**Product:** a 4-inch long-range FPV quadcopter, sold ready to bind, without battery.

**Who and why**
- Pilots who film coasts and hills want long flights and a clean picture from a craft that fits in a backpack.

**Flight**
- Hover 25 minutes on a 210 g, 3 Ah lithium-ion pack.
- Climb for 10 seconds with 2.5 times its weight in thrust, on that pack.
- Control and video to 3 km in the open.
- Take-off under 250 g with a 50 g pack.

**Picture**
- Camera tilt set by hand, level to 30° up.
- No blade within a 110° wide picture.
- A place to tie a small action camera.

**Size and abuse**
- Fits 300 × 250 × 120 mm with propellers and antennas on, pack off.
- A hard landing puts eight times its weight on any one corner. Nothing may stay bent.
- Dry weather; lands on grass and gravel.
- A bent arm or motor shaft is changed with hand tools, without soldering.

**Must fit**
- Four-cell packs, 15.2 V nominal, XT30 plug (15 A lasting, 30 A for 10 s), 15 × 180 mm straps.
- Catalogue 4-inch two-blade propellers: 1.5 mm bore, two M2 screws 5 mm apart.
- Motor mount: four M2 on a 9 mm circle.
- Flight boards: M2 on a 20 mm square.
- Camera: 19 mm wide, M2 side holes, 14 mm lens.
- Video unit: 33 × 33 × 10.5 mm, M2 on a 20 mm square.
- GPS, 18 × 18 mm; 5.8 GHz antenna on a 3.5 mm mast, 93 mm long; 2.4 GHz receiver with a 53 mm T antenna; lost-craft buzzer, 12 × 14 × 5.8 mm.

**Business**
- 1,500 a year.
- Build cost aim: 220 euros without pack. Tooling must pay back within two years.
- Processes and suppliers are open.

# The design

**What the brief asks of the structure**

I set 168.4 g for the dry craft, but aluminium pieces and all the wires bring my estimate nearer 187 g. I size loads on the heavier figure. With the 210 g pack it weighs 0.397 kg × 9.81 = 3.9 N, so the landing load on one corner is 8 × 3.9 = 31 N. The climb needs 2.5 × 3.9 = 9.8 N.

**Decisions**

1. **Keep the blades out of the picture.** A square layout with 107 mm between motors is the smallest. Seen from the lens, its front discs begin about 46° off the axis, and the brief needs 55° clear. I spread the front motors to x = ±81, y = −53 and keep the rear ones at x = ±65, y = 53 (mm, nose toward −y). The discs now begin about 65° off the axis. Front and rear discs clear each other by √(16² + 106²) − 101.6 = 5.6 mm.

2. **Arms that come off.** A one-piece frame is lighter, but one bent arm scraps it and means rewiring. I clamp four separate 3 mm arms between a 1.5 mm lower plate and a 2 mm main plate, with two screws each. One outline serves left and right, because the other side's arm is turned over. That leaves two arm outlines to programme and stock instead of four.

3. **Aluminium instead of carbon laminate.** Carbon is about 40% less dense and would save nearly 20 g. Aluminium sheet costs far less, and it takes threads and pressed nuts directly, so the cost aim decides. The plates are 6061-T6, soft enough for broaching nuts. The arms need more. A landing on a front guard's tip acts 81 mm from the clamp bolt, where the hole leaves 4.8 mm of the arm's 7 mm width. That gives 31 × 81 / (4.8 × 3² / 6) = about 350 MPa. The rear arms have a 91 mm lever, but are 8 mm wide at the bolt and see about 325 MPa. 6061 yields near 275, 7075-T6 near 480, so the arms are 7075.

4. **Boards in front, video unit behind.** One tower of boards and video unit needs at least 18.2 + 10.5 = 28.7 mm and lifts the pack some 9 mm. Side by side, the board stack is the taller at 18.2 mm, screw heads included, so 20 mm standoffs carry the top plate. Windows in both plates under the boards save mass and let air reach the speed controller. The boards sit in silicone grommets, to keep motor vibration from the gyro.

5. **A motor for 4-inch blades on four cells.** I estimate 29 mN·m and 3.7 N for each propeller at 32,000 rpm. A 14 × 4 mm stator wound for 2,750 rpm/V gives 9.55 / 2,750 = 3.47 mN·m per ampere: 20.8 mN·m at the lasting 6 A and 34.7 at the 10 A peak. Hover needs about 29 × 0.97 / 3.7 = 7.6 mN·m. Full throttle is for bursts only.

6. **A rotor that comes apart.** A finished catalogue motor would fit the same screws. I build ours round a bought stator stack, so that the winding suits the pack and a bell with its shaft can be a spare. Two flanged 2 × 5 × 2.5 mm bearings sit in one reamed bore, 8.7 mm between their centres. Their flanges bear on opposite ends of the base and take thrust both ways. An E-clip under the base releases the bell once the motor is off the arm.

7. **Soft parts where it touches the ground.** The craft rests on the nose antenna holder and the buzzer holder, so both serve as landing pads. Shoes guard the arm tips. These, the camera cage and the mast and GPS holders are TPU: nine pieces a craft, 13,500 a year. Printed at perhaps 20 minutes each, they would take 4,500 machine hours, so they are moulded in seven moulds.

8. **Camera and antennas.** Two M2 screws squeeze the cage's cheeks onto the camera and hold its tilt. The cage itself stops it at 0° and 30°. At 30° the lens rises into a notch in the top plate. The video antenna's mast rises aft at 44°, clear of the pack, and the T antenna lies across the nose. The GPS tray slopes 20°, to lie level in cruise.

9. **Pack and current.** The pack lies on a 3 mm rubber pad, 1 mm above the screw heads, under two straps. Four motors at full throttle would draw 36 A through a plug rated for 30, so the firmware allows 30 A for 10 s and then 15 A.

**Wires**
- Three motor leads lie on each arm under cloth tape and end under the speed controller.
- The battery leads run over the video unit. A tie fixes them to the top plate, so a pull on the plug doesn't reach the solder on the board.
- An eight-wire harness joins the boards at their front edges.
- The camera's coax lies in a bow under the speed controller, as slack for the tilt.

**Making**
- Plates and arms: milled from sheet, black anodised. Blanking dies for five outlines wouldn't pay at this volume.
- Standoffs: turned 6061.
- Motor bases and bell caps: turned and milled 7075. Rotor rings: turned steel. Shafts: hardened, ground 420 stainless.
- TPU pieces: moulded, with bores 0.1 mm under what they grip.
- Boards: placed and reflowed. Battery pad: die cut.
- Bought: propellers, stators, magnets, bearings, screws, camera, video unit, radio parts, straps.

**Assembly**
1. Press four nuts into the main plate. Clamp the arms between the plates and fit the middle standoffs.
2. Tape in the receiver and screw on the video unit.
3. Build the motors; fit them with their guards.
4. Fit the speed controller, solder and wrap the leads. Add the flight controller and plug in the harness.
5. Fit nose holder, camera cage, buzzer, GPS and mast.
6. Close with the top plate, pad, lead tie and straps. Propellers go on last.

To change an arm, take out the motor's four screws and the arm's two, cut the tape and draw the arm out.

**Check against the brief**
- Hover 25 min: to be tested. At an estimated 5 A, 80% of 3 Ah gives 29 min.
- Thrust 2.5 times weight: to be tested. Under the 30 A limit I expect about 13 N, or 3.3 times.
- Range 3 km: to be tested.
- Under 250 g: to be weighed. 168.4 + 50 = 218 g as set, about 237 g by my estimate.
- Tilt 0 to 30°: met, between stops.
- Clear 110° picture: met, about 130° at the lens.
- Action camera: met, four tie slots in the top plate.
- Size: met, 264 × 224 × 107 mm over blades and antenna.
- Hard landing: the arms hold, 350 against 480 MPa. Plates, motors and propellers are to be drop-tested. The main plate's bending must be worked out first: a front arm's two screws sit 10.2 mm apart, so the landing pushes it up at the outer one with about 31 × (81 + 10.2) / 10.2 = 277 N, and 6061 yields near 275 MPa. If it yields, it needs more thickness or width there.
- Dry weather, grass and gravel: to be tested. Nothing is sealed.
- Repair without soldering: met for the arm, and for the shaft together with its bell.
- Listed interfaces: met.
- Cost and tooling payback: not costed. Parts, labour and the seven moulds must be priced against 220 euros and two years before release. Sheet aluminium, shared arm outlines, moulded TPU and catalogue propellers serve it.

**Weak spots I accept**
- Aluminium takes mass that a bigger light pack could have used.
- There is no fuse or switch; pulling the plug isolates the craft.
- Lasting power is limited by the plug, not the motors.
- The board screws hold in only 2 mm of thread.

design.py (build123d, millimetres) builds the pieces and their assembly, and ends with product, the parts list, where each made piece names the folder of its shop programs. Its other words: bodies: what moves as one, the first standing still; joins: how the copies of a body hold; joints: a tree, each at 0 in the pose drawn; holds_by: the pair that keeps a setting, or hand, or load; stops: copies that meet at the end of a range; cables: drawn only; order: each copy with the way it comes from, and how far; show: about six seconds of the product at work; yearly: how many are made in a year; spec: the ratings, loads, sizes and flows of such a product; drives: what moves each axis; tools: tool points with their payload; balances: it walks, flies, swims or balances. Part 1 of 2:

FILE: design.py
"""4-inch long-range FPV quadcopter. The nose points to -y; +x is the craft's left."""
from functools import cache
from math import atan2, cos, degrees, hypot, radians, sin, tan

from build123d import *


LOW = (Align.CENTER, Align.CENTER, Align.MIN)
HIGH = (Align.CENTER, Align.CENTER, Align.MAX)
SIDES = (1, -1)

# ---- Fasteners: all M2
M2, M2_PITCH, M2_TAP_DRILL, M2_CLEAR = 2, 0.4, 1.6, 2.2
HEAD_D, HEAD_H, KEY_AF = 3.8, 2, 1.5
BUTTON_D, BUTTON_H, BUTTON_KEY_AF = 3.5, 1.3, 1.3
PRESS_NUT_D, PRESS_NUT_H, PRESS_NUT_HOLE, PRESS_NUT_SHANK_H = 5.56, 1.5, 3.75, 1.5  # PEM KF2-M2, whose centre keeps 4.2 from an edge
PRESS_NUT_SHANK_D = 3.83

LOWER_T, ARM_T, MAIN_T, TOP_T = 1.5, 3, 2, 1.5
STANDOFF_D, STANDOFF_L, STANDOFF_THREAD = 3.5, 20, 5.5
NOSE_STANDOFF_L = STANDOFF_L + MAIN_T + ARM_T
ARM_Z = 7
LOWER_Z = ARM_Z - LOWER_T
MAIN_Z = ARM_Z + ARM_T
DECK_Z = MAIN_Z + MAIN_T
TOP_Z = DECK_Z + STANDOFF_L
ROOF_Z = TOP_Z + TOP_T
FRONT_MOTOR, REAR_MOTOR = (81, -53), (65, 53)
FRONT_BOLT, REAR_BOLT = (20, -44.5), (17.5, -1)
NOSE_POST, FRONT_POST, MID_POST, TAIL_POST = (12.5, -68), (10, -46.5), (10, -9.5), (9.5, 34)
STACK_Y, STACK_PITCH = -28, 20  # 20 x 20 M2 stack pattern
VIDEO_Y, VIDEO_PITCH = 10.5, 20  # 20 x 20 M2 video unit pattern
ARM_W, ARM_NECK_W, ARM_EYE_D = 7, 6, 5

# Outlines are corners (x, y, radius); a plate gives its left half.
LOWER_HALF = [(15.5, -71, 2.9), (15.5, -65.5, 2), (10.5, -61, 8), (10.5, -49.5, 3), (23.5, -49, 3.5), (24.5, -41.2, 3.5), (11, -39.5, 4),
              (11, -14.4, 6), (23.1, -0.6, 3.8), (17.1, 4.6, 3.8), (7, -6.8, 5)]
MAIN_HALF = [(12.5, -50, 3), (15.5, -48.5, 4), (23.9, -49.3, 4.2), (24.9, -40.6, 4.2), (13.3, -39.5, 3), (13.3, -12.4, 5), (23.8, -1.2, 4.2),
             (17.5, 5, 4.2), (12, 3, 2), (10.5, 12, 12), (13.5, 19, 4), (13.5, 23, 3), (11, 28, 6), (13, 37, 3), (5, 37, 3), (3, 35, 3)]
MAIN_WINDOW = [(1.5, 4.5, 1.1), (7.5, 5, 1.1), (7.5, 16.5, 1.1), (1.5, 13, 1.1)]
TOP_HALF = [(7, -59, 3), (9.7, -71, 2.2), (15.3, -71, 2.9), (14.5, -44, 8), (10.3, -36, 6), (10.3, -19, 6), (13, -12, 4), (13, -7, 4),
            (9.5, -2, 6), (8.7, 24, 15), (12.3, 32, 4), (12.3, 37, 2.7), (6.3, 37, 2), (3.5, 28, 1.5)]  # the battery leads rise in the notch at the tail
TOP_FRONT_WINDOW, TOP_REAR_WINDOW = [(0.6, -36.5, 1.1), (7.7, -39, 1.1), (7.7, -29, 1.1)], [(0, 3, 1.1), (5.5, 13.5, 1.1), (-5.5, 13.5, 1.1)]
PAD_HALF = [(2.5, -35.5, 2), (10, -32, 2), (10, -15, 1), (7.5, -12, 1), (7.5, -7, 1), (9.5, -4, 1), (9, 5, 2), (3, 8, 2)]
PAD_SLOT_HALF = [(6.8, -28.5, 1), (6.8, -25.5, 1), (1.5, -23.5, 1), (1.5, -8, 1.2)]
PAD_T = HEAD_H + 1  # the pack lies on the rubber, clear of the screw heads
# An arm lies along x with its motor at the origin; its tip hooks toward +y.
ARM_TIP = [(-24, ARM_NECK_W / 2, 20), (-10, ARM_NECK_W / 2, 8), (-4.5, 6.3, 4), (5.5, 7.2, 3.5), (10, 4.7, 6), (18, 3.2, 0.8), (12.2, -3, 8),
           (6, -6.5, 4), (-4.5, -6.3, 4), (-10, -ARM_NECK_W / 2, 8), (-24, -ARM_NECK_W / 2, 20)]
ARM_WINDOW = [(7.3, -3.2, 0.8), (14.4, 1.7, 0.8), (7.3, 3.2, 0.8)]
FRONT_ROOT = [(-34, -ARM_W / 2, 20), (-65, -ARM_W / 2, 5), (-70, -0.5, 5), (-74.6, -0.2, 2.5), (-74.6, 6.8, 3), (-68.5, 6.8, 2.5), (-65, ARM_W / 2, 3), (-34, ARM_W / 2, 20)]
REAR_ROOT = [(-42, -ARM_W / 2, 20), (-68, -ARM_W / 2, 10), (-71, -4, 10), (-87, -4, 3.5), (-87, 4, 3.5), (-71, 4, 10), (-68, ARM_W / 2, 10), (-42, ARM_W / 2, 20)]
GUARD_OUTLINE = [(0.4, 0, 2), (5.6, 0, 1.5), (5.6, -5.8, 0.6), (7.4, -7.6, 0.6), (13.2, -4.2, 9), (20.2, 4.3, 1.4), (10.7, 6.1, 6), (6.5, 8.9, 3.5), (0.4, 8.3, 1)]
GUARD_FLOOR, GUARD_RIM, GUARD_PLAY, GUARD_EDGE = 1.6, 3.8, 0.1, 0.5
WRAP_FROM, WRAP_L, WRAP_T, WRAP_FLARE, WRAP_RISE = 4.6, 20, 0.3, 2.5, 5.5

# ---- 1404 outrunner; heights from the top of the arm
MOTOR_PCD, FOOT_D, FOOT_H, SCALLOP_R, SCALLOP_AT = 9, 13.4, 2.2, 2, 7  # four M2 on a 9 mm circle
EAR_D, EAR_BORE, EAR_H, EAR_RIM, EAR_ANGLES = 18.4, 14, 4.6, 0.9, (15, 75)
COLUMN_D, SEAT_D, SEAT_Z, TUBE_H = 6.8, 6.2, 5.6, 10.6
BEARING_BORE, BEARING_D, BEARING_W, FLANGE_D, FLANGE_T = 2, 5, 2.5, 6.2, 0.6  # MF52ZZ
BEARING_SEAT_D, FLANGE_SEAT_D, BALL_CIRCLE, BALL_D = 4.99, 6.3, 3.3, 0.8
STATOR_D, STATOR_H, SLOTS, YOKE_D, TOOTH_W, SHOE_T, SLOT_GAP = 14, 4, 9, 8.2, 1.3, 0.6, 1
COIL_W, COIL_END = 2.8, 0.9
POLES, AIR_GAP, MAGNET_H, MAGNET_W, MAGNET_SLOT, COMB_H = 12, 0.25, 4.3, 2.8, 2.9, 0.8
BELL_D, RING_Z, RING_H = 18.8, 5, 6.2
RING_BORE = 16.8  # the ring's wall carries the magnets' flux from pole to pole
CAP_Z = RING_Z + RING_H
CAP_H, CAP_HUB_D, CAP_RIM_H, CAP_CROWN, SPIGOT_H, SPIGOT_BORE, CAP_HOLLOW = 3.2, 8.4, 0.5, (8.4, 1.6), 1.5, 15.2, 0.3
SPOKES, SPOKE_HOLE_D, SPOKE_HOLE_AT = 5, 1.6, 5.9
CAP_WINDOW = [(4.3, -1.3, 0.8), (6.5, -3.2, 0.8), (8, -1.5, 1.5), (8, 1.5, 1.5), (6.5, 3.2, 0.8), (4.3, 1.3, 0.8)]
CAP_FORK = [(7.1, 0, 0.8), (10.6, -4.4, 0.8), (10.6, 4.4, 0.8)]
WASHER_D, WASHER_T, COLLAR_D, END_PLAY, LEAD_IN = 3, 0.3, 2.8, 0.1, 0.3
CLIP_D, CLIP_T, GROOVE_D, GROOVE_W = 4, 0.4, 1.5, 0.45  # DIN 6799 1.5
SHAFT_D, SHAFT_TAIL, STUB_D, STUB_L = 2, 1.6, 1.5, 4
GLUE, PRESS, SHAFT_PLAY = 0.04, 0.02, 0.005
PROP_Z = CAP_Z + CAP_H
MOTOR_KV, PACK_VOLTS, RATED_AMPS, PEAK_AMPS = 2750, 15.2, 6, 10
TORQUE_PER_AMP = 9.55 / MOTOR_KV

# ---- 4024 propeller: 1.5 mm bore and two M2 holes 5 mm apart
HUB_D, HUB_H, HUB_BORE, PROP_SCREW_PITCH = 9, 4.6, 1.55, 5
BLADE_NOSE, BLADE_TAIL, BLADE_CAMBER, ROOT_FILLET = 0.15, 0.2, 0.04, 0.7  # the thickness of both edges, and the camber as a part of the chord
# radius, leading edge, trailing edge, height of mid chord, blade angle (61 mm pitch outboard), thickness;
# the blade arches, and its tip droops so that the pull of its spin stays near the root's middle
BLADE = [(2.5, 2.8, -2.6, 2, 12, 2.3), (7, 4.5, -3.7, 2.2, 20, 1.9), (12, 6.4, -4.6, 2.7, 28, 1.4), (19, 7.2, -3.6, 3.1, 27, 1.1), (26, 7.2, -2.9, 3.1, 20.5, 1),
         (33, 6.5, -2.4, 2.9, 16.5, 0.85), (40, 5.1, -2.1, 2.6, 13.5, 0.7), (46, 3.5, -1.9, 2.3, 12, 0.55), (50.8, 1.5, -1.6, 2.1, 11, 0.4)]
# place along the chord from the trailing edge, and the part of the thickness there
AEROFOIL = [(0, 0), (0.2, 0.41), (0.45, 0.82), (0.7, 1), (0.85, 0.89), (0.95, 0.59), (0.99, 0.28), (1, 0)]

# ---- Board stack
BOARD_W, BOARD_L, BOARD_CORNER, BOARD_T, BOARD_HOLE = 29, 31, 5, 1.6, 3
ESC_TAIL_W, ESC_TAIL_L = 14.6, 4
ESC_Z, FC_Z = 15.7, 23.3
GROMMET_D, GROMMET_LONG, GROMMET_SHORT = 4.5, ESC_Z - DECK_Z, (FC_Z - ESC_Z - BOARD_T) / 2
STACK_TOP = FC_Z + BOARD_T + GROMMET_LONG
MOTOR_PAD_X, MOTOR_PAD_PITCH, EDGE_NOTCH_R = 13.2, 3.5, 0.5
BATTERY_PAD, BATTERY_HOLE = (5.5, 17.2), 1.8  # the leads are soldered through the tail
HARNESS_MOUTH_Y, HARNESS_PITCH, HARNESS_WAYS, HARNESS_RISE = -14.4, 1, 8, 1.5  # JST SH, on top of each board's front edge
HARNESS_PLUG_W, HARNESS_PLUG_T, HARNESS_PLUG_OUT = 9, 2.8, 2  # JST SHR-08V-S
FC_PAD_X, FC_PAD_PITCH, FC_TAIL_PAD_Y, FC_TAIL_PITCH = 13.3, 2, 14.3, 1.7

# ---- Camera: 19 mm micro size
CAMERA_PIVOT, CAMERA_TILT, CAMERA_MOST = (-58, 23), 15, 30
CAMERA_W, CAMERA_DEPTH, CAMERA_DROP, LENS_D, LENS_REACH, GLASS_D = 19, 10, 2.5, 14, 14.5, 8
SLEEVE_D, CHEEK_T, NOSE_W, LENS_WAY_W, LENS_WAY_Z = 5.8, 2, 22.6, 16, 9.3
GRIP, DRAFT, POCKET_PLAY = 0.1, 1, 0.3  # a bore is smaller by GRIP than the antenna or knurled standoff that it stretches over
SLEEVE_BORE, GRIP_BORE = STANDOFF_D + 0.2, STANDOFF_D - GRIP
CAGE_GRIP_L, CAGE_SQUEEZE = 4, 0.3  # the cage's sleeves grip at the top, and the plates squeeze their ends
BOSS_D, BOSS_H, BOSS_BORE = 5.5, 1.3, 4.1
CAGE_NOSE = [(0, 0), (-3, 0), (-4.6, 0.9), (-7.6, 4), (-8.3, 8.3), (-3, NOSE_STANDOFF_L), (0, NOSE_STANDOFF_L)]
CAGE_ROOM = [(1, 1.6), (-3.2, 1.6), (-6.2, 4.7), (-6.8, 8.2), (-1.2, NOSE_STANDOFF_L + 1), (1, NOSE_STANDOFF_L + 1)]
CAGE_CHEEK = [(-1, 0, 0.2), (11.5, 0, 1), (13.3, 2, 1), (13.3, 10, 6), (15, 20.5, 1.5), (11, 24, 2), (-1, 24, 0.2)]
CAGE_WINDOWS = [[(5.8, 13.5, 0.4), (8.2, 19, 2), (13.3, 20, 0.4), (10.6, 22.4, 0.8), (5.8, 22.4, 0.5)], [(7, 1.8, 0.6), (11.6, 2.2, 0.6), (11.6, 5.2, 0.6), (7, 5.2, 0.6)]]
CAGE_FACET = [(-3.3, 19.5, 0.2), (-6.5, 8, 0.6), (-5.9, 4.6, 0.5), (-3.3, 2.6, 0.3)]
SPARE_HOLE, CHIN_SLOTS, CHIN_PITCH = (9.5, 10), 5, 4.2
CAGE_PIVOT = (CAMERA_PIVOT[0] - NOSE_POST[1], CAMERA_PIVOT[1] - ARM_Z)

# ---- Antennas, GPS, buzzer, receiver, video unit
EAR_T = 1.6
DIPOLE_AT, DIPOLE_L, DIPOLE_D, DIPOLE_HUB_D, DIPOLE_HUB_L = (-71.3, 2.8), 53, 1.3, 3.2, 19
NOSE_BLOCK_W, NOSE_BLOCK_Y, NOSE_RIBS, NOSE_RIB_PITCH = 14.6, (-6.8, 2), 8, 1.8
NOSE_BORE = (DIPOLE_AT[0] - NOSE_POST[1], DIPOLE_AT[1] - LOWER_Z)
TAIL_SLEEVE_D, MAST_SLEEVE_H, GPS_SLEEVE_H = 5.6, 5, 8.5
MAST_FOOT, MAST_LEAN, MAST_D, MAST_L, MAST_SOCKET_L, MAST_SOCKET_AF = (41.2, 30.5), 44, 3.5, 93, 9, 6.2
COAX_WAY_D = 2.9  # for the mast's coax and its U.FL plug
DOME_D, DOME_H, DOME_WALL, DOME_NECK_D, DOME_NECK_H = 17, 9.8, 0.7, 5.6, 4
GPS_AT, GPS_SLOPE, GPS_W, GPS_H, PATCH_W, PATCH_H, TRAY_WALL, TRAY_DROP = (51.5, 16.8), 20, 18, 5.2, 17, 2, 1.5, 1.1
TRAY_LEDGE, TRAY_BARB, TRAY_CATCH_L = 1.5, 0.4, 11
BUZZER_W, BUZZER_L, BUZZER_H, BUZZER_Y = 12, 14, 5.8, 26
BUZZER_SHELL = [(-16.8, 0), (-16.6, -7.3), (-1, -7.3), (4.5, -5), (7.5, -2.5), (7.5, 0)]
RECEIVER_L, RECEIVER_W, RECEIVER_H = 16, 11, 3.2
VIDEO_W, VIDEO_H, VIDEO_CASE_H, VIDEO_LID_PITCH, SPACER_D, SPACER_H = 33, 10.5, 8.2, 25.5, 4, 4.5
VIDEO_Z = DECK_Z + SPACER_H

# ---- Battery plug and straps
PLUG_AT, PLUG_LEAN, PLUG_W, PLUG_T, PLUG_L, PLUG_PITCH, SHRINK_T, SHRINK_L = (0, 29.3, 65.5), 12, 10.2, 5.2, 13.7, 5, 0.5, 19  # XT30
PIN_D, PIN_TAIL, CAP_D, CAP_L, CAP_LEAD_D, CAP_PITCH = 2, 2, 6.3, 11, 0.5, 2.5  # the capacitor stands beside the plug, in the same sleeve
CAP_X = -(PLUG_T + CAP_D) / 2
BATTERY_LEAD_D, CHAFE_T, CHAFE_Y, CHAFE_L = 2.2, 0.4, 22, 7  # 18 AWG silicone wire, sleeved where it passes the top plate
TIE_Y, TIE_W, TIE_T, TIE_HEAD = 24.2, 2.5, 1, (3.5, 4.5, 3.8)
LEAD_Z, CHAFE_W, CHAFE_H = TOP_Z - CHAFE_T - BATTERY_LEAD_D / 2, 2 * (BATTERY_LEAD_D + CHAFE_T), BATTERY_LEAD_D + 2 * CHAFE_T
STRAP_W, STRAP_T, STRAP_HEM, BUCKLE_WIRE = 15, 1.6, 1, 1.5
FRONT_STRAP_Y, REAR_STRAP_Y = STACK_Y, 5.5
STRAP_UNDER = TOP_Z - STRAP_T / 2
FRONT_LOOP = [(10.2, STRAP_UNDER), (-10.2, STRAP_UNDER), (-15, 34), (-21.5, 41), (-22.5, 49), (-20, 56.5), (-14.5, 61.8), (-7, 65), (0, 66.2), (7, 65.6)]
REAR_LOOP = [(11, STRAP_UNDER), (-9.5, STRAP_UNDER), (-14.5, 33.8), (-18, 40.5), (-18.7, 48), (-16.5, 54.5), (-11.5, 59), (-3, 62.3), (5, 63.6), (13, 63)]
FRONT_BUCKLE, REAR_BUCKLE = ((14, 67.6), (21, 61.8)), ((22, 64.8), (24.5, 56))
FRONT_TAIL = [(7, 70), (-3, 68), (-11, 64.9), (-17, 61.5), (-23, 56.4)]
REAR_TAIL = [(14, 66.8), (3, 64.8), (-5, 63), (-11, 60.6), (-18, 56.2)]
FRONT_RISE, REAR_RISE = [(22, 51), (21.3, 43.5), (15.5, 34.5)], [(24.4, 48), (22.8, 41), (18, 34.6)]


def both(*points):
    """The points with their mirror images across the centre line."""
    return [(side * x, y) for x, y in points for side in SIDES]


def whole(half):
    return half + [(-x, y, r) for x, y, r in reversed(half)]


def square(y, pitch):
    return both((pitch / 2, y - pitch / 2), (pitch / 2, y + pitch / 2))


def polar(radius, angle):
    return radius * cos(radians(angle)), radius * sin(radians(angle))


def outline(corners, plane=Plane.XY):
    """A sketch through corners (x, y, radius)."""
    with BuildSketch() as sketch:
        with BuildLine():
            FilletPolyline(*[c[:2] for c in corners], radius=[c[2] for c in corners], close=True)
        make_face()
    return plane * sketch.sketch


def profile(points, plane=Plane.XZ):
    """A straight-sided sketch; on XZ it is the half section of a turned piece."""
    with BuildSketch(plane) as sketch:
        with BuildLine():
            Polyline(*points, close=True)
        make_face()
    return sketch.sketch


def heading(bolt, motor):
    return degrees(atan2(motor[1] - bolt[1], motor[0] - bolt[0]))


def on_arm(point, bolt, motor, hook):
    """A point of the frame in the coordinates of a left arm."""
    along, across = polar(hypot(point[0] - motor[0], point[1] - motor[1]), heading(motor, point) - heading(bolt, motor))
    return along, hook * across


STACK_HOLES, VIDEO_HOLES = square(STACK_Y, STACK_PITCH), square(VIDEO_Y, VIDEO_PITCH)
MOTOR_HOLES = [polar(MOTOR_PCD / 2, 45 + 90 * k) for k in range(4)]  # the first also holds the guard
PROP_HOLES = both((PROP_SCREW_PITCH / 2, 0))
FRONT_ARM_HOLES = [on_arm(p, FRONT_BOLT, FRONT_MOTOR, -1) for p in (FRONT_BOLT, FRONT_POST)]
REAR_ARM_HOLES = [on_arm(p, REAR_BOLT, REAR_MOTOR, 1) for p in (REAR_BOLT, MID_POST)]


# ---------------------------------------------------------------- frame
def make_lower_plate():
    with BuildPart() as plate:
        extrude(outline(whole(LOWER_HALF)), LOWER_T, dir=(0, 0, 1))
        with BuildSketch():  # lightening windows and the way for the receiver's coax
            with Locations((0, STACK_Y)):
                RectangleRounded(14, 20, 3)
            with Locations((0, STACK_Y - 15), (0, STACK_Y + 15)):
                SlotOverall(11, 3.5)
            with Locations((0, -57.5)):
                RectangleRounded(13, 13, 3)
            with Locations(both(NOSE_POST, FRONT_POST, FRONT_BOLT, MID_POST, REAR_BOLT)):
                Circle(M2_CLEAR / 2)
        extrude(amount=LOWER_T, mode=Mode.SUBTRACT)
    return plate.part


def make_main_plate():
    with BuildPart() as plate:
        extrude(outline(whole(MAIN_HALF)), MAIN_T, dir=(0, 0, 1))
        with BuildSketch():  # windows under the stack and the video unit
            with Locations((0, STACK_Y)):
                RectangleRounded(14, 25, 3)
            with Locations((0, -3.5)):
                RectangleRounded(12, 11, 3)
            with Locations((0, 29.5)):
                SlotOverall(10, 4)
            with Locations(both((3.5, 20.5))):
                SlotOverall(7, 3.5, rotation=90)
            for side in SIDES:
                add(outline([(side * x, y, r) for x, y, r in MAIN_WINDOW]))
            with Locations(both(FRONT_POST, MID_POST, TAIL_POST) + VIDEO_HOLES):
                Circle(M2_CLEAR / 2)
            with Locations(both(FRONT_BOLT, REAR_BOLT)):
                Circle(PRESS_NUT_HOLE / 2)
            with Locations(STACK_HOLES):  # tapped M2
                Circle(M2 / 2)
        extrude(amount=MAIN_T, mode=Mode.SUBTRACT)
    return plate.part


def make_top_plate():
    with BuildPart() as plate:
        extrude(outline(whole(TOP_HALF)), TOP_T, dir=(0, 0, 1))
        with BuildSketch():
            with Locations(both((11.3, -58), (3, -45))):  # tie slots for an action camera
                SlotOverall(7, 2, rotation=90)
            for side in SIDES:
                add(outline([(side * x, y, r) for x, y, r in TOP_FRONT_WINDOW]))
            add(outline(TOP_REAR_WINDOW))
            with Locations(both((4.7, -16.5))):  # under the pad
                SlotOverall(11, 4, rotation=90)
            with Locations((0, -3)):  # under the pad
                SlotOverall(11, 5)
            with Locations((0, 18.2)):
                SlotOverall(10, 3.6)
            with Locations(both((CHAFE_W / 2 + TIE_T - 0.1, TIE_Y))):  # for the tie round the battery leads
                SlotOverall(TIE_W + 2, 2, rotation=90)
            with Locations(both(NOSE_POST, FRONT_POST, MID_POST, TAIL_POST)):
                Circle(M2_CLEAR / 2)
        extrude(amount=TOP_T, mode=Mode.SUBTRACT)
    return plate.part


def arm(root, holes):
    """One outline serves both sides: the other side's arm is turned over."""
    with BuildPart() as part:
        extrude(outline(ARM_TIP + root), ARM_T, dir=(0, 0, 1))
        extrude(outline(ARM_WINDOW), ARM_T, dir=(0, 0, 1), mode=Mode.SUBTRACT)
        with BuildSketch():
            Circle(ARM_EYE_D / 2)
            with Locations(MOTOR_HOLES + holes):
                Circle(M2_CLEAR / 2)
        extrude(amount=ARM_T, mode=Mode.SUBTRACT)
    return part.part


def make_front_arm():
    return arm(FRONT_ROOT, FRONT_ARM_HOLES)


def make_rear_arm():
    return arm(REAR_ROOT, REAR_ARM_HOLES)


STANDOFF_DRILL, STANDOFF_CHAMFER = STANDOFF_THREAD + 1, 0.2


def standoff(length):
    """Knurled, with an M2 thread in each end."""
    point = M2_TAP_DRILL / 2 / tan(radians(59))
    with BuildPart() as part:
        Cylinder(STANDOFF_D / 2, length, align=LOW)
        chamfer(part.edges().filter_by(GeomType.CIRCLE), STANDOFF_CHAMFER)
        for end, way in ((0, 1), (length, -1)):
            hole = [(0, 0), (M2 / 2, 0), (M2 / 2, STANDOFF_THREAD), (M2_TAP_DRILL / 2, STANDOFF_THREAD), (M2_TAP_DRILL / 2, STANDOFF_DRILL), (0, STANDOFF_DRILL + point)]
            revolve(profile([(r, end + way * z) for r, z in hole]), Axis.Z, mode=Mode.SUBTRACT)
    return part.part


def make_standoff():
    return standoff(STANDOFF_L)


def make_nose_standoff():
    return standoff(NOSE_STANDOFF_L)


def make_battery_pad():
    with BuildPart() as pad:
        extrude(outline(whole(PAD_HALF)), PAD_T, dir=(0, 0, 1))
        extrude(outline(whole(PAD_SLOT_HALF)), PAD_T, dir=(0, 0, 1), mode=Mode.SUBTRACT)
    return pad.part


# ---------------------------------------------------------------- TPU guards and holders
def guard(hand):
    """A shoe round the arm's tip, under one of the motor's screws; its origin is the motor's centre on the arm's underside."""
    with BuildPart() as part:
        extrude(outline(GUARD_OUTLINE), GUARD_RIM, dir=(0, 0, 1), taper=DRAFT)
        with BuildSketch():
            add(outline([(-4.5, 6.3, 1), *ARM_TIP[3:-3], (-4.5, -6.3, 1)]))
            offset(amount=GUARD_PLAY)
        extrude(amount=GUARD_RIM, dir=(0, 0, 1), mode=Mode.SUBTRACT)
        extrude(outline(GUARD_OUTLINE), GUARD_FLOOR, dir=(0, 0, -1))
        chamfer(part.faces().sort_by(Axis.Z)[0].edges(), GUARD_EDGE)
        with Locations(MOTOR_HOLES[0]):
            Cylinder(M2_CLEAR / 2, GUARD_FLOOR, align=HIGH, mode=Mode.SUBTRACT)
        if hand < 0:
            mirror(about=Plane.XZ, mode=Mode.REPLACE)
    return part.part


def make_guard_a():
    return guard(1)


def make_guard_b():
    return guard(-1)


def make_camera_cage():
    """Its origin lies between the nose standoffs, on the lower plate."""
    inner, posts = CAMERA_W / 2, both((NOSE_POST[0], 0))
    with BuildPart() as cage:
        extrude(profile(CAGE_NOSE, Plane.YZ), NOSE_W / 2, both=True)
        extrude(profile(CAGE_ROOM, Plane.YZ), inner, both=True, mode=Mode.SUBTRACT)
        with BuildSketch(Plane.XZ):  # the way for the lens, and the slots in the chin
            with Locations((0, LENS_WAY_Z)):
                RectangleRounded(LENS_WAY_W, 2 * NOSE_STANDOFF_L, 7, align=(Align.CENTER, Align.MIN))
            with Locations((0, 5.4)), GridLocations(CHIN_PITCH, 0, CHIN_SLOTS, 1):
                Rectangle(1.2, 2.6)
        extrude(amount=10, mode=Mode.SUBTRACT)
        rest = CAGE_PIVOT[1] - CAMERA_DROP - LENS_D / 2
        extrude(profile([(-6.4, 4.4), (-3.2, 1), (-1, 1), (-1, rest), (-6.4, rest)], Plane.YZ), 1.2, both=True)  # the lens rests here when level
        face = [Vector(CAGE_PIVOT) + Vector(-CAMERA_DEPTH / 2, -drop).rotate(Axis.Z, -CAMERA_MOST) for drop in (9, 11.5)]
        for side in SIDES:
            lug = [(-3.2, 1), (face[1].X, 1), (face[1].X, face[1].Y), (face[0].X, face[0].Y), (-6.6, face[0].Y), (-7.2, 8.2), (-6.6, 4.5)]
            extrude(profile(lug, Plane.YZ.offset(side * (inner - 0.5))), 1.6, both=True)  # the camera meets these at full tilt
            cheek = Plane.YZ.offset(side * (inner + CHEEK_T / 2))
            extrude(outline(CAGE_CHEEK, cheek), CHEEK_T / 2, both=True)
            for window in CAGE_WINDOWS:
                extrude(outline(window, cheek), CHEEK_T / 2, both=True, mode=Mode.SUBTRACT)
            extrude(outline(CAGE_FACET, Plane.YZ.offset(side * NOSE_W / 2)), 0.9, both=True, mode=Mode.SUBTRACT)
            with BuildSketch(Plane.YZ.offset(side * (inner + CHEEK_T))):  # a boss in which the screw heads sink
                SlotCenterPoint(tuple((Vector(CAGE_PIVOT) + Vector(SPARE_HOLE)) / 2)[:2], CAGE_PIVOT, BOSS_D)
                with Locations(CAGE_PIVOT, SPARE_HOLE):
                    Circle(BOSS_BORE / 2, mode=Mode.SUBTRACT)
            extrude(amount=side * BOSS_H)
        with BuildSketch(Plane.YZ):
            with Locations(CAGE_PIVOT, SPARE_HOLE):
                Circle(M2_CLEAR / 2)
        extrude(amount=NOSE_W, both=True, mode=Mode.SUBTRACT)
        height = NOSE_STANDOFF_L + CAGE_SQUEEZE
        with Locations(posts):
            Cylinder(SLEEVE_D / 2, height, align=LOW)
        with Locations(both((NOSE_POST[0] - CHEEK_T / 2, 0))):  # the sleeves run square into the cheeks, so that a slide can leave them
            Box(CHEEK_T, SLEEVE_D, NOSE_STANDOFF_L - 1, align=LOW)
        bore = [(0, 0), (SLEEVE_BORE / 2 + LEAD_IN, 0), (SLEEVE_BORE / 2, LEAD_IN), (GRIP_BORE / 2 + 0.05, height - CAGE_GRIP_L - 1), (GRIP_BORE / 2, height - CAGE_GRIP_L),
                (GRIP_BORE / 2, height), (0, height)]
        for x, y in posts:
            revolve(Pos(x, y) * profile(bore), Axis((x, y, 0), (0, 0, 1)), mode=Mode.SUBTRACT)
    return cage.part


def tail_sleeve(height, parting):
    """The half section of a sleeve that stretches over a tail standoff; the outside has draft both ways from the parting."""
    outer, bore, lean = TAIL_SLEEVE_D / 2, GRIP_BORE / 2, tan(radians(DRAFT))
    skin = [(0, 0), (outer - parting * lean, 0), (outer, parting), (outer - (height - parting) * lean, height), (0, height)]
    return skin, [(0, 0), (bore + LEAD_IN, 0), (bore, LEAD_IN), (bore, height), (0, height)]


def drafted(half, depth):
    """The section of a block that hangs from z = 0, with draft on both sides."""
    foot = half - depth * tan(radians(DRAFT))
    return [(half, 0), (-half, 0), (-foot, -depth), (foot, -depth)]


def make_nose_holder():
    """Holds the T antenna. Its origin lies between the nose screws, under the lower plate."""
    front, back = NOSE_BLOCK_Y
    with BuildPart() as holder:
        lean = LOWER_Z * tan(radians(DRAFT))
        extrude(outline([(front, 0, 0.4), (back, 0, 0.1), (back - lean, -LOWER_Z, 2), (front + lean, -LOWER_Z, 1.2)], Plane.YZ), NOSE_BLOCK_W / 2, both=True)
        extrude(profile(drafted(NOSE_BLOCK_W / 2, LOWER_Z)), NOSE_BLOCK_W, both=True, mode=Mode.INTERSECT)
        with BuildSketch():
            SlotCenterToCenter(2 * NOSE_POST[0], TAIL_SLEEVE_D)
            with Locations(both((NOSE_POST[0], 0))):
                Circle(M2_CLEAR / 2, mode=Mode.SUBTRACT)
        extrude(amount=-EAR_T)
        with Locations((0, front, 0)), GridLocations(NOSE_RIB_PITCH, 0, NOSE_RIBS - 1, 1):
            Box(0.8, 1.2, LOWER_Z, align=HIGH, mode=Mode.SUBTRACT)
        with BuildSketch(Plane.YZ):
            with Locations(NOSE_BORE):
                Circle((DIPOLE_HUB_D - GRIP) / 2)
        extrude(amount=2 * NOSE_POST[0], both=True, mode=Mode.SUBTRACT)
        with Locations((0, *NOSE_BORE)):  # the coax runs along the slit as the antenna goes in, and then leaves aft
            Box(NOSE_BLOCK_W, 1.4, LOWER_Z, align=(Align.MIN, Align.CENTER, Align.MAX), mode=Mode.SUBTRACT)
            with Locations((0, -0.7, 1)):
                Box(2.2, 8, LOWER_Z, align=(Align.CENTER, Align.MIN, Align.MAX), mode=Mode.SUBTRACT)
    return holder.part


MAST_AXIS = Vector(0, *polar(1, MAST_LEAN))
MAST_PARTING, MAST_WEB_Y = MAST_SLEEVE_H / 2, 12
MAST_SEAT = Vector(0, MAST_FOOT[0] - TAIL_POST[1], MAST_FOOT[1] - TOP_Z + MAST_SLEEVE_H)


def make_mast_holder(bored=True):
    """Its origin lies between the tail standoffs, on its underside."""
    x = TAIL_POST[0]
    foot = Plane(MAST_SEAT, x_dir=(1, 0, 0), z_dir=MAST_AXIS)
    with BuildPart() as holder:
        with BuildSketch(foot.offset(-1.2)):
            RegularPolygon(MAST_SOCKET_AF / 2, 6, major_radius=False)
        extrude(amount=MAST_SOCKET_L + 1.2)
        web = [(x, -1), (x, 2.6), (4, 9), (3, MAST_WEB_Y), (-3, MAST_WEB_Y), (-4, 9), (-x, 2.6), (-x, -1), (-3.5, 4), (3.5, 4)]
        extrude(profile(web, Plane.XY), MAST_SLEEVE_H, dir=(0, 0, 1))
        for at in both((x, 0)):
            for section, mode in zip(tail_sleeve(MAST_SLEEVE_H, MAST_PARTING), (Mode.ADD, Mode.SUBTRACT)):
                revolve(Pos(*at) * profile(section), Axis((*at, 0), (0, 0, 1)), mode=mode)
        if bored:
            bore, way = (MAST_D - GRIP) / 2, COAX_WAY_D / 2
            socket = [(0, -MAST_SOCKET_AF), (way, -MAST_SOCKET_AF), (way, -0.15), (bore, 0), (bore, MAST_SOCKET_L - LEAD_IN), (bore + LEAD_IN, MAST_SOCKET_L), (0, MAST_SOCKET_L)]
            revolve(foot * profile(socket), Axis(MAST_SEAT, MAST_AXIS), mode=Mode.SUBTRACT)
    return holder.part


TRAY = Plane(Location((0, GPS_AT[0] - TAIL_POST[1], GPS_AT[1] - DECK_Z), (-GPS_SLOPE, 0, 0)))
TRAY_W, TRAY_FLOOR = GPS_W + 2 * TRAY_WALL, -TRAY_DROP - GPS_H
GPS_PARTING = TRAY.from_local_coords((0, -TRAY_W / 2, TRAY_FLOOR)).Z


def make_gps_holder():
    """Its origin lies between the tail standoffs, on the main plate."""
    wall = GPS_W / 2
    with BuildPart() as holder:
        with BuildSketch(TRAY.offset(-TRAY_DROP)):
            RectangleRounded(TRAY_W, TRAY_W, 0.6)
        extrude(amount=-GPS_H)
        for side in SIDES:
            extrude(profile([(0, 1.2), (7.5, 1.8), (9, 6.4), (7, 7.4), (0, 8)], Plane.YZ.offset(side * (TRAY_W / 2 - 2))), 1.8, both=True)
        for at in both((TAIL_POST[0], 0)):
            for section, mode in zip(tail_sleeve(GPS_SLEEVE_H, GPS_PARTING), (Mode.ADD, Mode.SUBTRACT)):
                revolve(Pos(*at) * profile(section), Axis((*at, 0), (0, 0, 1)), mode=mode)
        with Locations(TRAY):
            Box(GPS_W, GPS_W, 3 * GPS_H, mode=Mode.SUBTRACT)
            with Locations((0, -wall)):
                Box(7, 6, 3 * GPS_H, mode=Mode.SUBTRACT)  # for the plug
        # the module lies on two ledges, and two barbs snap over its board
        ledge = [(wall, TRAY_FLOOR), (wall - TRAY_LEDGE, TRAY_FLOOR), (wall - TRAY_LEDGE, -GPS_H), (wall, -GPS_H)]
        barb = [(wall, -PATCH_H), (wall - TRAY_BARB, -PATCH_H), (wall - TRAY_BARB, 0.3 - PATCH_H), (wall, -TRAY_DROP)]
        across = Plane(TRAY.from_local_coords((0, wall, 0)), x_dir=(1, 0, 0), z_dir=-TRAY.y_dir)
        for side in SIDES:
            extrude(profile([(side * x, z) for x, z in ledge], across), TRAY_CATCH_L + 3, dir=across.z_dir)
            extrude(profile([(side * x, z) for x, z in barb], across.offset((GPS_W - TRAY_CATCH_L) / 2)), TRAY_CATCH_L, dir=across.z_dir)
    return holder.part


def make_buzzer_holder():
    """Its origin lies between the tail screws, under the main plate."""
    y, half = BUZZER_Y - TAIL_POST[1], BUZZER_W / 2 + POCKET_PLAY + 1.2
    with BuildPart() as holder:
        extrude(outline([(y, z, 2 if z < -3 else 0.2) for y, z in BUZZER_SHELL], Plane.YZ), half, both=True)
        extrude(profile(drafted(half, 2 * BUZZER_H)), 2 * BUZZER_L, both=True, mode=Mode.INTERSECT)
        with BuildSketch():
            SlotCenterToCenter(2 * TAIL_POST[0], TAIL_SLEEVE_D)
            with Locations(both((TAIL_POST[0], 0))):
                Circle(M2_CLEAR / 2, mode=Mode.SUBTRACT)
        extrude(amount=-EAR_T)
        with BuildSketch():  # the pocket
            with Locations((0, y)):
                RectangleRounded(BUZZER_W + 2 * POCKET_PLAY, BUZZER_L + 2 * POCKET_PLAY, POCKET_PLAY)
        extrude(amount=-BUZZER_H - POCKET_PLAY, taper=DRAFT, mode=Mode.SUBTRACT)
        with BuildSketch(), Locations((0, 2.6)), GridLocations(6.6, 0, 2, 1):  # the heel is cored out
            RectangleRounded(5.2, 3.6, 0.6)
        extrude(amount=-3.5, taper=DRAFT, mode=Mode.SUBTRACT)
        with Locations((0, y, 0)), GridLocations(0, 2.8, 1, 4):  # sound slots
            Box(8, 1.2, 2 * BUZZER_H, align=HIGH, mode=Mode.SUBTRACT)
    return holder.part


# ---------------------------------------------------------------- motor
LEAD_IN_R = LEAD_IN * tan(radians(30))  # the bores' lead-ins are cones of 60 degrees
BASE_SECTION = [(FLANGE_SEAT_D / 2, 0), (FOOT_D / 2 + 0.2, 0), (FOOT_D / 2 + 0.2, 0.6), (EAR_D / 2, EAR_H - EAR_RIM), (EAR_D / 2, EAR_H), (COLUMN_D / 2, EAR_H),
                (COLUMN_D / 2, SEAT_Z), (SEAT_D / 2, SEAT_Z), (SEAT_D / 2, TUBE_H - 0.2), (SEAT_D / 2 - 0.2, TUBE_H), (BEARING_SEAT_D / 2 + LEAD_IN_R, TUBE_H),
                (BEARING_SEAT_D / 2, TUBE_H - LEAD_IN), (BEARING_SEAT_D / 2, FLANGE_T + LEAD_IN), (BEARING_SEAT_D / 2 + LEAD_IN_R, FLANGE_T), (FLANGE_SEAT_D / 2, FLANGE_T)]
SKIRT_H = SPIGOT_H + COMB_H
CAP_SECTION = [(SHAFT_D / 2, CAP_HOLLOW + LEAD_IN), (SHAFT_D / 2 + LEAD_IN_R, CAP_HOLLOW), (SPIGOT_BORE / 2, CAP_HOLLOW), (SPIGOT_BORE / 2, -SKIRT_H),
               ((RING_BORE - GLUE) / 2 - LEAD_IN, -SKIRT_H), ((RING_BORE - GLUE) / 2, LEAD_IN - SKIRT_H), ((RING_BORE - GLUE) / 2, 0), (BELL_D / 2, 0), (BELL_D / 2, CAP_RIM_H),
               CAP_CROWN, (CAP_HUB_D / 2, CAP_H), (SHAFT_D / 2, CAP_H)]


def base_plan():
    """What the base keeps, seen along its axis: four feet, and two ears beside the leads on -x."""
    near, far = EAR_ANGLES
    with BuildSketch() as plan:
        Circle(FOOT_D / 2)
        for side in SIDES:
            add(profile([(0, 0), polar(EAR_D, 180 + side * near), polar(EAR_D, 180 + side * far)], Plane.XY))
        with PolarLocations(SCALLOP_AT, 4):
            Circle(SCALLOP_R, mode=Mode.SUBTRACT)
        Circle(EAR_D / 2 + 0.2, mode=Mode.INTERSECT)
    return plan.sketch


def make_motor_base():
    with BuildPart() as base:
        revolve(profile(BASE_SECTION), Axis.Z)
        extrude(base_plan(), TUBE_H, dir=(0, 0, 1), mode=Mode.INTERSECT)
        with BuildSketch(Plane.XY.offset(FOOT_H)):
            Circle(EAR_BORE / 2)
            Circle(COLUMN_D / 2, mode=Mode.SUBTRACT)
        extrude(amount=EAR_H, mode=Mode.SUBTRACT)
        with Locations(MOTOR_HOLES):
            Cylinder(M2 / 2, FOOT_H, align=LOW, mode=Mode.SUBTRACT)
    return base.part


def make_bell_cap():
    """Its origin is the shoulder that the rotor ring sits against."""
    with BuildPart() as cap:
        revolve(profile(CAP_SECTION), Axis.Z)
        with BuildSketch(Plane.XY.offset(CAP_HOLLOW - 0.2)):
            with PolarLocations(0, SPOKES, 180 / SPOKES):
                add(outline(CAP_WINDOW))
            with PolarLocations(0, SPOKES):
                add(outline(CAP_FORK))
            with PolarLocations(SPOKE_HOLE_AT, SPOKES):
                Circle(SPOKE_HOLE_D / 2)
            with Locations(PROP_HOLES):
                Circle(M2 / 2)
        extrude(amount=CAP_H, mode=Mode.SUBTRACT)
        with BuildSketch(Plane.XY.offset(-SPIGOT_H)):  # a comb of twelve teeth spaces the magnets
            with PolarLocations(SPIGOT_BORE / 2, POLES):
                Rectangle(2, MAGNET_SLOT)
        extrude(amount=-COMB_H, mode=Mode.SUBTRACT)
    return cap.part


def make_rotor_ring():
    with BuildPart() as ring:
        Cylinder(BELL_D / 2, RING_H, align=LOW)
        chamfer(ring.edges().sort_by(Axis.Z)[0], 0.2)
        Cylinder(RING_BORE / 2, RING_H, align=LOW, mode=Mode.SUBTRACT)
    return ring.part


# The bell cap is pressed down to the shaft's collar, which rests on the upper bearing's inner ring
GROOVE_Z, COLLAR_Z, COLLAR_TOP = -WASHER_T - END_PLAY - CLIP_T, TUBE_H + FLANGE_T, CAP_Z + CAP_HOLLOW
JOURNAL_R, PRESS_R = (SHAFT_D - SHAFT_PLAY) / 2, (SHAFT_D + PRESS) / 2
SHAFT_SECTION = [(0, -SHAFT_TAIL), (SHAFT_D / 2 - 0.2, -SHAFT_TAIL), (JOURNAL_R, 0.2 - SHAFT_TAIL), (JOURNAL_R, GROOVE_Z), (GROOVE_D / 2, GROOVE_Z),
                 (GROOVE_D / 2, GROOVE_Z + GROOVE_W), (JOURNAL_R, GROOVE_Z + GROOVE_W), (JOURNAL_R, COLLAR_Z), (COLLAR_D / 2, COLLAR_Z), (COLLAR_D / 2, COLLAR_TOP),
                 (PRESS_R, COLLAR_TOP), (PRESS_R, PROP_Z - 0.35), (STUB_D / 2, PROP_Z - 0.1), (STUB_D / 2, PROP_Z + STUB_L - 0.3), (STUB_D / 2 - 0.3, PROP_Z + STUB_L),
                 (0, PROP_Z + STUB_L)]


def make_motor_shaft():
    with BuildPart() as shaft:
        revolve(profile(SHAFT_SECTION), Axis.Z)
    return shaft.part


def make_stator_core():
    with BuildPart() as core:
        with BuildSketch():
            Circle(STATOR_D / 2)
            Circle(STATOR_D / 2 - SHOE_T, mode=Mode.SUBTRACT)
            with PolarLocations(STATOR_D / 2, SLOTS, 180 / SLOTS):
                Rectangle(3 * SHOE_T, SLOT_GAP, mode=Mode.SUBTRACT)
            with PolarLocations((STATOR_D - SHOE_T) / 4, SLOTS):
                Rectangle((STATOR_D - SHOE_T) / 2, TOOTH_W)
            Circle(YOKE_D / 2)
            Circle((SEAT_D + GLUE) / 2, mode=Mode.SUBTRACT)
        extrude(amount=STATOR_H)
    return core.part


def make_winding():
    """Nine coils of enamelled wire, with their cross-overs under the yoke."""
    start, end = YOKE_D / 2 + 0.05, STATOR_D / 2 - SHOE_T - 0.2
    with BuildPart() as winding:
        for k in range(SLOTS):
            with BuildSketch(Plane.YZ.rotated((0, 0, 360 / SLOTS * k)).offset(start)):
                with Locations((0, STATOR_H / 2)):
                    RectangleRounded(COIL_W, STATOR_H + 2 * COIL_END, 1.2)
                    Rectangle(TOOTH_W, STATOR_H, mode=Mode.SUBTRACT)
            extrude(amount=end - start)
        with BuildSketch(Plane.XY.offset(-0.7)):
            Circle(start + 1.1)
            Circle(start + 0.4, mode=Mode.SUBTRACT)
        extrude(amount=0.5)
    return winding.part


def make_magnet():
    with BuildPart() as magnet:
        with BuildSketch():
            Circle((RING_BORE - GLUE) / 2)
            Circle(STATOR_D / 2 + AIR_GAP, mode=Mode.SUBTRACT)
            Rectangle(RING_BORE, MAGNET_W, align=(Align.MIN, Align.CENTER), mode=Mode.INTERSECT)
        extrude(amount=MAGNET_H)
    return magnet.part


def make_bearing_outer():
    """The flange lies on z = 0."""
    with BuildPart() as ring:
        Cylinder(BEARING_D / 2, BEARING_W, align=LOW)
        Cylinder(FLANGE_D / 2, FLANGE_T, align=LOW)
        Cylinder(WASHER_D / 2 + 0.05, BEARING_W, align=LOW, mode=Mode.SUBTRACT)
        with Locations((0, 0, BEARING_W / 2)):
            Torus(BALL_CIRCLE / 2, BALL_D / 2 + 0.01, mode=Mode.SUBTRACT)
    return ring.part


def tube(outer, bore, length):
    with BuildPart() as part:
        Cylinder(outer / 2, length, align=LOW)
        Cylinder(bore / 2, length, align=LOW, mode=Mode.SUBTRACT)
    return part.part


def make_bearing_inner():
    with BuildPart() as ring:
        add(tube(WASHER_D, BEARING_BORE, BEARING_W))
        with Locations((0, 0, BEARING_W / 2)):
            Torus(BALL_CIRCLE / 2, BALL_D / 2)  # the caged balls
    return ring.part


def make_thrust_washer():
    return tube(WASHER_D, SHAFT_D + 0.05, WASHER_T)


def make_shaft_clip():
    with BuildPart() as clip:
        add(tube(CLIP_D, GROOVE_D, CLIP_T))
        extrude(profile([(0, 0.64), (CLIP_D, 1.4), (CLIP_D, -1.4), (0, -0.64)], Plane.XY), CLIP_T, dir=(0, 0, 1), mode=Mode.SUBTRACT)
    return clip.part


# ---------------------------------------------------------------- propeller
def blade_line(row, hand, skin):
    """Points from the trailing to the leading edge: skin is 1 on top and -1 below."""
    radius, lead, trail, height, angle, thick = row
    chord, points = lead - trail, []
    for part, swell in AEROFOIL:
        land = BLADE_TAIL + (BLADE_NOSE - BLADE_TAIL) * part
        camber = BLADE_CAMBER * chord * 4 * part * (1 - part)
        z = height + (part - 0.5) * chord * tan(radians(angle)) + camber + skin * (land + (thick - land) * swell) / 2 / cos(radians(angle))
        points.append(Vector(radius, hand * (trail + part * chord), z))
    return points


def blade_curve(points):
    return Edge.make_spline(points, parameters=[1 - (1 - part) ** 0.5 for part, _ in AEROFOIL])


def blade_section(row, hand):
    top, bottom = blade_line(row, hand, 1), blade_line(row, hand, -1)
    return Face(Wire([blade_curve(top), Edge.make_line(top[-1], bottom[-1]), blade_curve(bottom), Edge.make_line(bottom[0], top[0])]))


@cache
def propeller(hand):
    """hand 1 turns anticlockwise seen from above."""
    with BuildPart() as prop:
        blade = loft([blade_section(row, hand) for row in BLADE])
        add(blade.rotate(Axis.Z, 180))
        Cylinder(HUB_D / 2, HUB_H, rotation=(0, 0, 90), align=LOW)
        hub = prop.faces().filter_by(GeomType.CYLINDER)[0]
        fillet([edge for root in hub.inner_wires() for edge in root.edges()], ROOT_FILLET)
        Cylinder(HUB_BORE / 2, HUB_H, align=LOW, mode=Mode.SUBTRACT)
        with Locations(PROP_HOLES):
            Cylinder(M2_CLEAR / 2, HUB_H, align=LOW, mode=Mode.SUBTRACT)
    return prop.part


def make_propeller_ccw():
    return propeller(1)


def make_propeller_cw():
    return propeller(-1)


# ---------------------------------------------------------------- boards
BOARD_HALF = [(BOARD_W / 2 - BOARD_CORNER, -BOARD_L / 2, 1), (BOARD_W / 2, BOARD_CORNER - BOARD_L / 2, 1), (BOARD_W / 2, BOARD_L / 2 - BOARD_CORNER, 1),
              (BOARD_W / 2 - BOARD_CORNER, BOARD_L / 2, 1)]
BATTERY_HOLES = both(BATTERY_PAD)
MOTOR_PAD_YS = [(k - 2.5) * MOTOR_PAD_PITCH for k in range(6)]
FC_PAD_YS = [(k - 3.5) * FC_PAD_PITCH for k in range(8)]
FC_TAIL_XS = [(k - 3) * FC_TAIL_PITCH for k in range(7)]


def make_speed_controller():
    tail = [(ESC_TAIL_W / 2, BOARD_L / 2, 1), (ESC_TAIL_W / 2, BOARD_L / 2 + ESC_TAIL_L, 1.5)]
    with BuildPart() as board:
        with BuildSketch():
            add(outline(whole(BOARD_HALF + tail)))
            with Locations(square(0, STACK_PITCH)):
                Circle(BOARD_HOLE / 2, mode=Mode.SUBTRACT)
            with Locations(both(*[(BOARD_W / 2, y + MOTOR_PAD_PITCH / 2) for y in MOTOR_PAD_YS[:-1]])):  # notches part the motor pads
                Circle(EDGE_NOTCH_R, mode=Mode.SUBTRACT)
            with Locations(BATTERY_HOLES):
                Circle(BATTERY_HOLE / 2, mode=Mode.SUBTRACT)
        extrude(amount=BOARD_T, dir=(0, 0, 1))
    return board.part


def make_flight_controller():
    with BuildPart() as board:
        with BuildSketch():
            add(outline(whole(BOARD_HALF)))
            with Locations(square(0, STACK_PITCH)):
                Circle(BOARD_HOLE / 2, mode=Mode.SUBTRACT)
        extrude(amount=BOARD_T, dir=(0, 0, 1))
    return board.part


def make_grommet():
    """The long end stands on z = 0."""
    with BuildPart() as grommet:
        add(tube(GROMMET_D, M2 + 0.1, GROMMET_LONG + BOARD_T + GROMMET_SHORT))
        with Locations((0, 0, GROMMET_LONG)):
            add(tube(GROMMET_D + 1, BOARD_HOLE, BOARD_T), mode=Mode.SUBTRACT)
    return grommet.part


HARNESS_XS = [(k - (HARNESS_WAYS - 1) / 2) * HARNESS_PITCH for k in range(HARNESS_WAYS)]

def make_harness_plug():  # only what stands out of the socket is drawn
    with BuildPart() as plug:
        with BuildSketch(Plane.XZ):
            Rectangle(HARNESS_PLUG_W, HARNESS_PLUG_T)
            with Locations([(x, 0) for x in HARNESS_XS]):
                Rectangle(0.7, 1, mode=Mode.SUBTRACT)
        extrude(amount=HARNESS_PLUG_OUT)
    return plug.part


# ---------------------------------------------------------------- bought units
def make_camera():
    """Its origin is the pivot; it looks along -y."""
    with BuildPart() as camera:
        with BuildSketch(Plane.XZ):
            with Locations((0, -CAMERA_DROP)):
                RectangleRounded(CAMERA_W, CAMERA_W, 2)
        extrude(amount=CAMERA_DEPTH / 2, both=True)
        chamfer(camera.faces().sort_by(Axis.Y)[0].edges(), 1.2)
        for side in SIDES:
            with Locations((side * CAMERA_W / 2, 0, 0)):
                Cylinder(M2 / 2, 6, rotation=(0, 90, 0), mode=Mode.SUBTRACT)
    return camera.part


LENS_L = LENS_REACH - CAMERA_DEPTH / 2


def make_lens():
    """An M12 lens, along z from the camera's face."""
    with BuildPart() as lens:
        revolve(profile([(0, 0), (6.5, 0), (6.5, 2), (6, 2), (6, 4), (LENS_D / 2, 5), (LENS_D / 2, LENS_L - 0.5), (LENS_D / 2 - 0.5, LENS_L), (GLASS_D / 2 + 1.2, LENS_L),
                         (GLASS_D / 2 + 1, LENS_L - 0.3), (GLASS_D / 2, LENS_L - 0.4), (GLASS_D / 2, LENS_L - 1.5), (0, LENS_L - 1.5)]), Axis.Z)
    return lens.part


def make_lens_glass():
    with BuildPart() as glass:
        with BuildSketch(Plane.XZ):
            with BuildLine():
                Polyline((0, 1.8), (0, 0), (GLASS_D / 2, 0), (GLASS_D / 2, 0.6))
                TangentArc((0, 1.8), (GLASS_D / 2, 0.6), tangent=(1, 0))
            make_face()
        revolve(axis=Axis.Z)
    return glass.part


VIDEO_PORT = (-VIDEO_W / 2, -2.5, 7)


def make_video_unit():
    with BuildPart() as case:
        with BuildSketch():
            RectangleRounded(VIDEO_W, VIDEO_W, 1.5)
        extrude(amount=VIDEO_CASE_H)
        chamfer(case.faces().sort_by(Axis.Z)[0].edges(), 0.8)
        with BuildSketch(Plane.XY.offset(VIDEO_CASE_H)):
            RectangleRounded(VIDEO_W - 3, VIDEO_W - 5, 1)
            with Locations(square(0, VIDEO_LID_PITCH)):
                Rectangle(5, 5, mode=Mode.SUBTRACT)
        extrude(amount=VIDEO_H - VIDEO_CASE_H)
        with Locations((0, 0, VIDEO_H)), GridLocations(2.4, 0, 12, 1):  # cooling ribs
            Box(1.1, VIDEO_W, 1.4, align=HIGH, mode=Mode.SUBTRACT)
        with Locations((0, 0, 5)), BuildSketch(Plane.XY.offset(5)):  # the seam of the case
            Rectangle(VIDEO_W + 1, VIDEO_W + 1)
            RectangleRounded(VIDEO_W - 0.5, VIDEO_W - 0.5, 1.3, mode=Mode.SUBTRACT)
        extrude(amount=0.3, mode=Mode.SUBTRACT)
        with Locations((0, 0, VIDEO_CASE_H - 2.2)):  # the case's own screws sit in steps at its corners
            with Locations(square(0, VIDEO_W - 1.8)):
                Cylinder(2.2, 3, align=LOW, mode=Mode.SUBTRACT)
            with Locations(square(0, VIDEO_W - 2.8)):
                Cylinder(1, 0.8, align=LOW)
        with Locations(VIDEO_PORT):
            Box(5, 8.5, 2.4, mode=Mode.SUBTRACT)
        with Locations((-VIDEO_W / 2, -12.3, 2.2)):
            Box(4, 5.5, 2, mode=Mode.SUBTRACT)
        with Locations(square(0, VIDEO_PITCH)):
            Cylinder(M2 / 2, 4.5, align=LOW, mode=Mode.SUBTRACT)
    return case.part


def make_video_socket():
    with BuildPart() as socket:
        Box(2.1, 6, 2.2)
    return socket.part


def make_video_lid_screw():  # its head only
    with BuildPart() as head:
        Cylinder(1.7, 1.2, align=LOW)
        fillet(head.edges().sort_by(Axis.Z)[-1], 0.6)
        with BuildSketch(Plane.XY.offset(1.2)):
            Rectangle(1.8, 0.4)
            Rectangle(0.4, 1.8)
        extrude(amount=-0.7, mode=Mode.SUBTRACT)
    return head.part


def make_spacer():
    return tube(SPACER_D, M2_CLEAR, SPACER_H)


def make_mast():
    return tube(MAST_D, 1.4, MAST_L)


def make_antenna_dome():
    """Its origin is the top of the mast."""
    with BuildPart() as dome:
        Cylinder(DOME_D / 2, DOME_H, align=LOW)
        fillet(dome.edges().sort_by(Axis.Z)[-1], 3)
        fillet(dome.edges().sort_by(Axis.Z)[0], 0.8)
        offset(amount=-DOME_WALL, mode=Mode.SUBTRACT)
        with Locations((0, 0, 2.5)):
            add(tube(DOME_D + 1, DOME_D - 0.4, 0.3), mode=Mode.SUBTRACT)
        add(tube(DOME_D - 3, DOME_NECK_D + 1, 0.3), mode=Mode.SUBTRACT)  # the lid lies a little inside the rim
        with BuildSketch():
            RegularPolygon(DOME_NECK_D / 2, 8)
            Circle(MAST_D / 2, mode=Mode.SUBTRACT)
        extrude(amount=-DOME_NECK_H)
        Cylinder(0.7, DOME_WALL, align=LOW, mode=Mode.SUBTRACT)
    return dome.part


def make_antenna_element():
    with BuildPart() as element:
        Cylinder(0.7, 7.5, align=LOW)
        with Locations((0, 0, DOME_WALL + 1), (0, 0, 7)):
            Cylinder(DOME_D / 2 - 2, 0.6, align=LOW)
    return element.part


def make_t_antenna():
    with BuildPart() as dipole:
        Cylinder(DIPOLE_HUB_D / 2, DIPOLE_HUB_L, rotation=(0, 90, 0))
        chamfer(dipole.edges().filter_by(GeomType.CIRCLE), 0.6)
        Cylinder(DIPOLE_D / 2, DIPOLE_L, rotation=(0, 90, 0))
    return dipole.part


def make_gps():
    """Board, shield and socket, below the patch; the origin is the middle of the patch's top."""
    with BuildPart() as gps:
        with Locations((0, 0, -PATCH_H)):
            Box(GPS_W, GPS_W, 1, align=HIGH)
            with Locations((0, 2.5)):
                Box(GPS_W - 0.6, GPS_W - 5.6, GPS_H - PATCH_H, align=HIGH)
            with Locations((0, 2.2 - GPS_W / 2)):
                Box(6, 4.4, GPS_H - PATCH_H, align=HIGH)
    return gps.part


def make_gps_patch():
    with BuildPart() as patch:
        with BuildSketch():
            RectangleRounded(PATCH_W, PATCH_W, 1.5)
        extrude(amount=-PATCH_H)
    return patch.part


def make_buzzer():
    with BuildPart() as buzzer:
        Box(BUZZER_W, BUZZER_L, BUZZER_H, align=HIGH)
        with Locations((0, 0, -BUZZER_H)):
            Cylinder(1, 1, align=LOW, mode=Mode.SUBTRACT)
    return buzzer.part


def make_receiver():
    with BuildPart() as receiver:
        Box(RECEIVER_L, RECEIVER_W, RECEIVER_H, align=LOW)
        fillet(receiver.edges().filter_by(Axis.X), 0.8)
    return receiver.part


def plug_section(grow, z):
    """The XT30 outline, with the two cut corners that key it."""
    x, y = PLUG_T / 2 + grow, PLUG_W / 2 + grow
    return outline([(x, y, 0.6 + grow), (-x, y, 0.6 + grow), (-x, -y, 2 + grow), (x, -y, 2 + grow)], Plane.XY.offset(z))


def make_battery_plug():
    """Its mouth lies on z = 0."""
    with BuildPart() as plug:
        extrude(plug_section(0, 0), PLUG_L, dir=(0, 0, -1))
        extrude(plug_section(-0.5, 0), 6, dir=(0, 0, -1), mode=Mode.SUBTRACT)
        with GridLocations(0, PLUG_PITCH, 1, 2):
            Cylinder(1, PLUG_L, align=HIGH, mode=Mode.SUBTRACT)
    return plug.part


def make_plug_pin():
    with BuildPart() as pin:
        Cylinder(PIN_D / 2, PLUG_L + PIN_TAIL, align=HIGH)
        fillet(pin.edges().sort_by(Axis.Z)[-1], 0.6)
    return pin.part


def make_capacitor():
    """Its top lies on z = 0; the leads turn under the plug's housing and are wound once round the tails of its pins."""
    foot = -PLUG_L - PIN_TAIL / 2
    with BuildPart() as can:
        Cylinder(CAP_D / 2, CAP_L, align=HIGH)
        fillet(can.edges().filter_by(GeomType.CIRCLE), 0.5)
        for side in SIDES:
            y = side * CAP_PITCH / 2
            with BuildLine() as lead:
                FilletPolyline((0, y, 1 - CAP_L), (0, y, foot), (2, side * PLUG_PITCH / 2, foot), (-CAP_X - PIN_D / 2 - 0.1, side * PLUG_PITCH / 2, foot), radius=0.6)
            with BuildSketch(Plane(lead.line @ 0, z_dir=(0, 0, 1))):
                Circle(CAP_LEAD_D / 2)
            sweep(path=lead.line)
            with Locations((-CAP_X, side * PLUG_PITCH / 2, foot - 0.5)):  # the turn and its solder
                add(tube(PIN_D + 2 * CAP_LEAD_D + GLUE, PIN_D + GLUE, 1))
    return can.part


def sleeve_section(grow, z):
    """Heat shrink drawn tight round the plug and the capacitor."""
    x, y, r = PLUG_T / 2 + grow, PLUG_W / 2 + grow, CAP_D / 2 + grow
    half = [(x, y, 0.6 + grow), (-x, y, 0.6 + grow), (CAP_X - r, r - 0.8, r - 0.1)]
    return outline(half + [(x, -y, r) for x, y, r in reversed(half)], Plane.XY.offset(z))


def make_plug_sleeve():
    with BuildPart() as sleeve:
        extrude(sleeve_section(SHRINK_T, 0.2), SHRINK_L, dir=(0, 0, -1))
        extrude(sleeve_section(SHRINK_T + 0.5, 1 - CAP_L), 1, dir=(0, 0, -1))  # it ruckles at the capacitor's foot
        extrude(sleeve_section(0, 0.2), SHRINK_L, dir=(0, 0, -1), mode=Mode.SUBTRACT)
    return sleeve.part


def make_chafe_sleeve():
    """Heat shrink round both battery leads, along y."""
    with BuildPart() as sleeve:
        with BuildSketch(Plane.XZ):
            SlotOverall(CHAFE_W, CHAFE_H)
            SlotOverall(2 * BATTERY_LEAD_D, BATTERY_LEAD_D, mode=Mode.SUBTRACT)
        extrude(amount=-CHAFE_L)
    return sleeve.part


def make_cable_tie():
    """Drawn tight round the battery leads and the top plate's web, and cut off at its head; its origin lies between the leads."""
    height, on_floor = CHAFE_H + TOP_T, (Align.CENTER, Align.MIN)
    with BuildPart() as tie:
        with BuildSketch(Plane.XZ):
            with Locations((0, -CHAFE_H / 2 - TIE_T)):
                RectangleRounded(CHAFE_W + 2 * TIE_T, height + 2 * TIE_T, TIE_T + 0.2, align=on_floor)
            with Locations((0, -CHAFE_H / 2)):
                RectangleRounded(CHAFE_W, height, 0.2, align=on_floor, mode=Mode.SUBTRACT)
        extrude(amount=TIE_W / 2, both=True)
        with Locations((CHAFE_W / 2 + 0.1 + TIE_HEAD[0] / 2, 0, -CHAFE_H / 2 - TIE_T)):
            Box(*TIE_HEAD, align=LOW)
    return tie.part
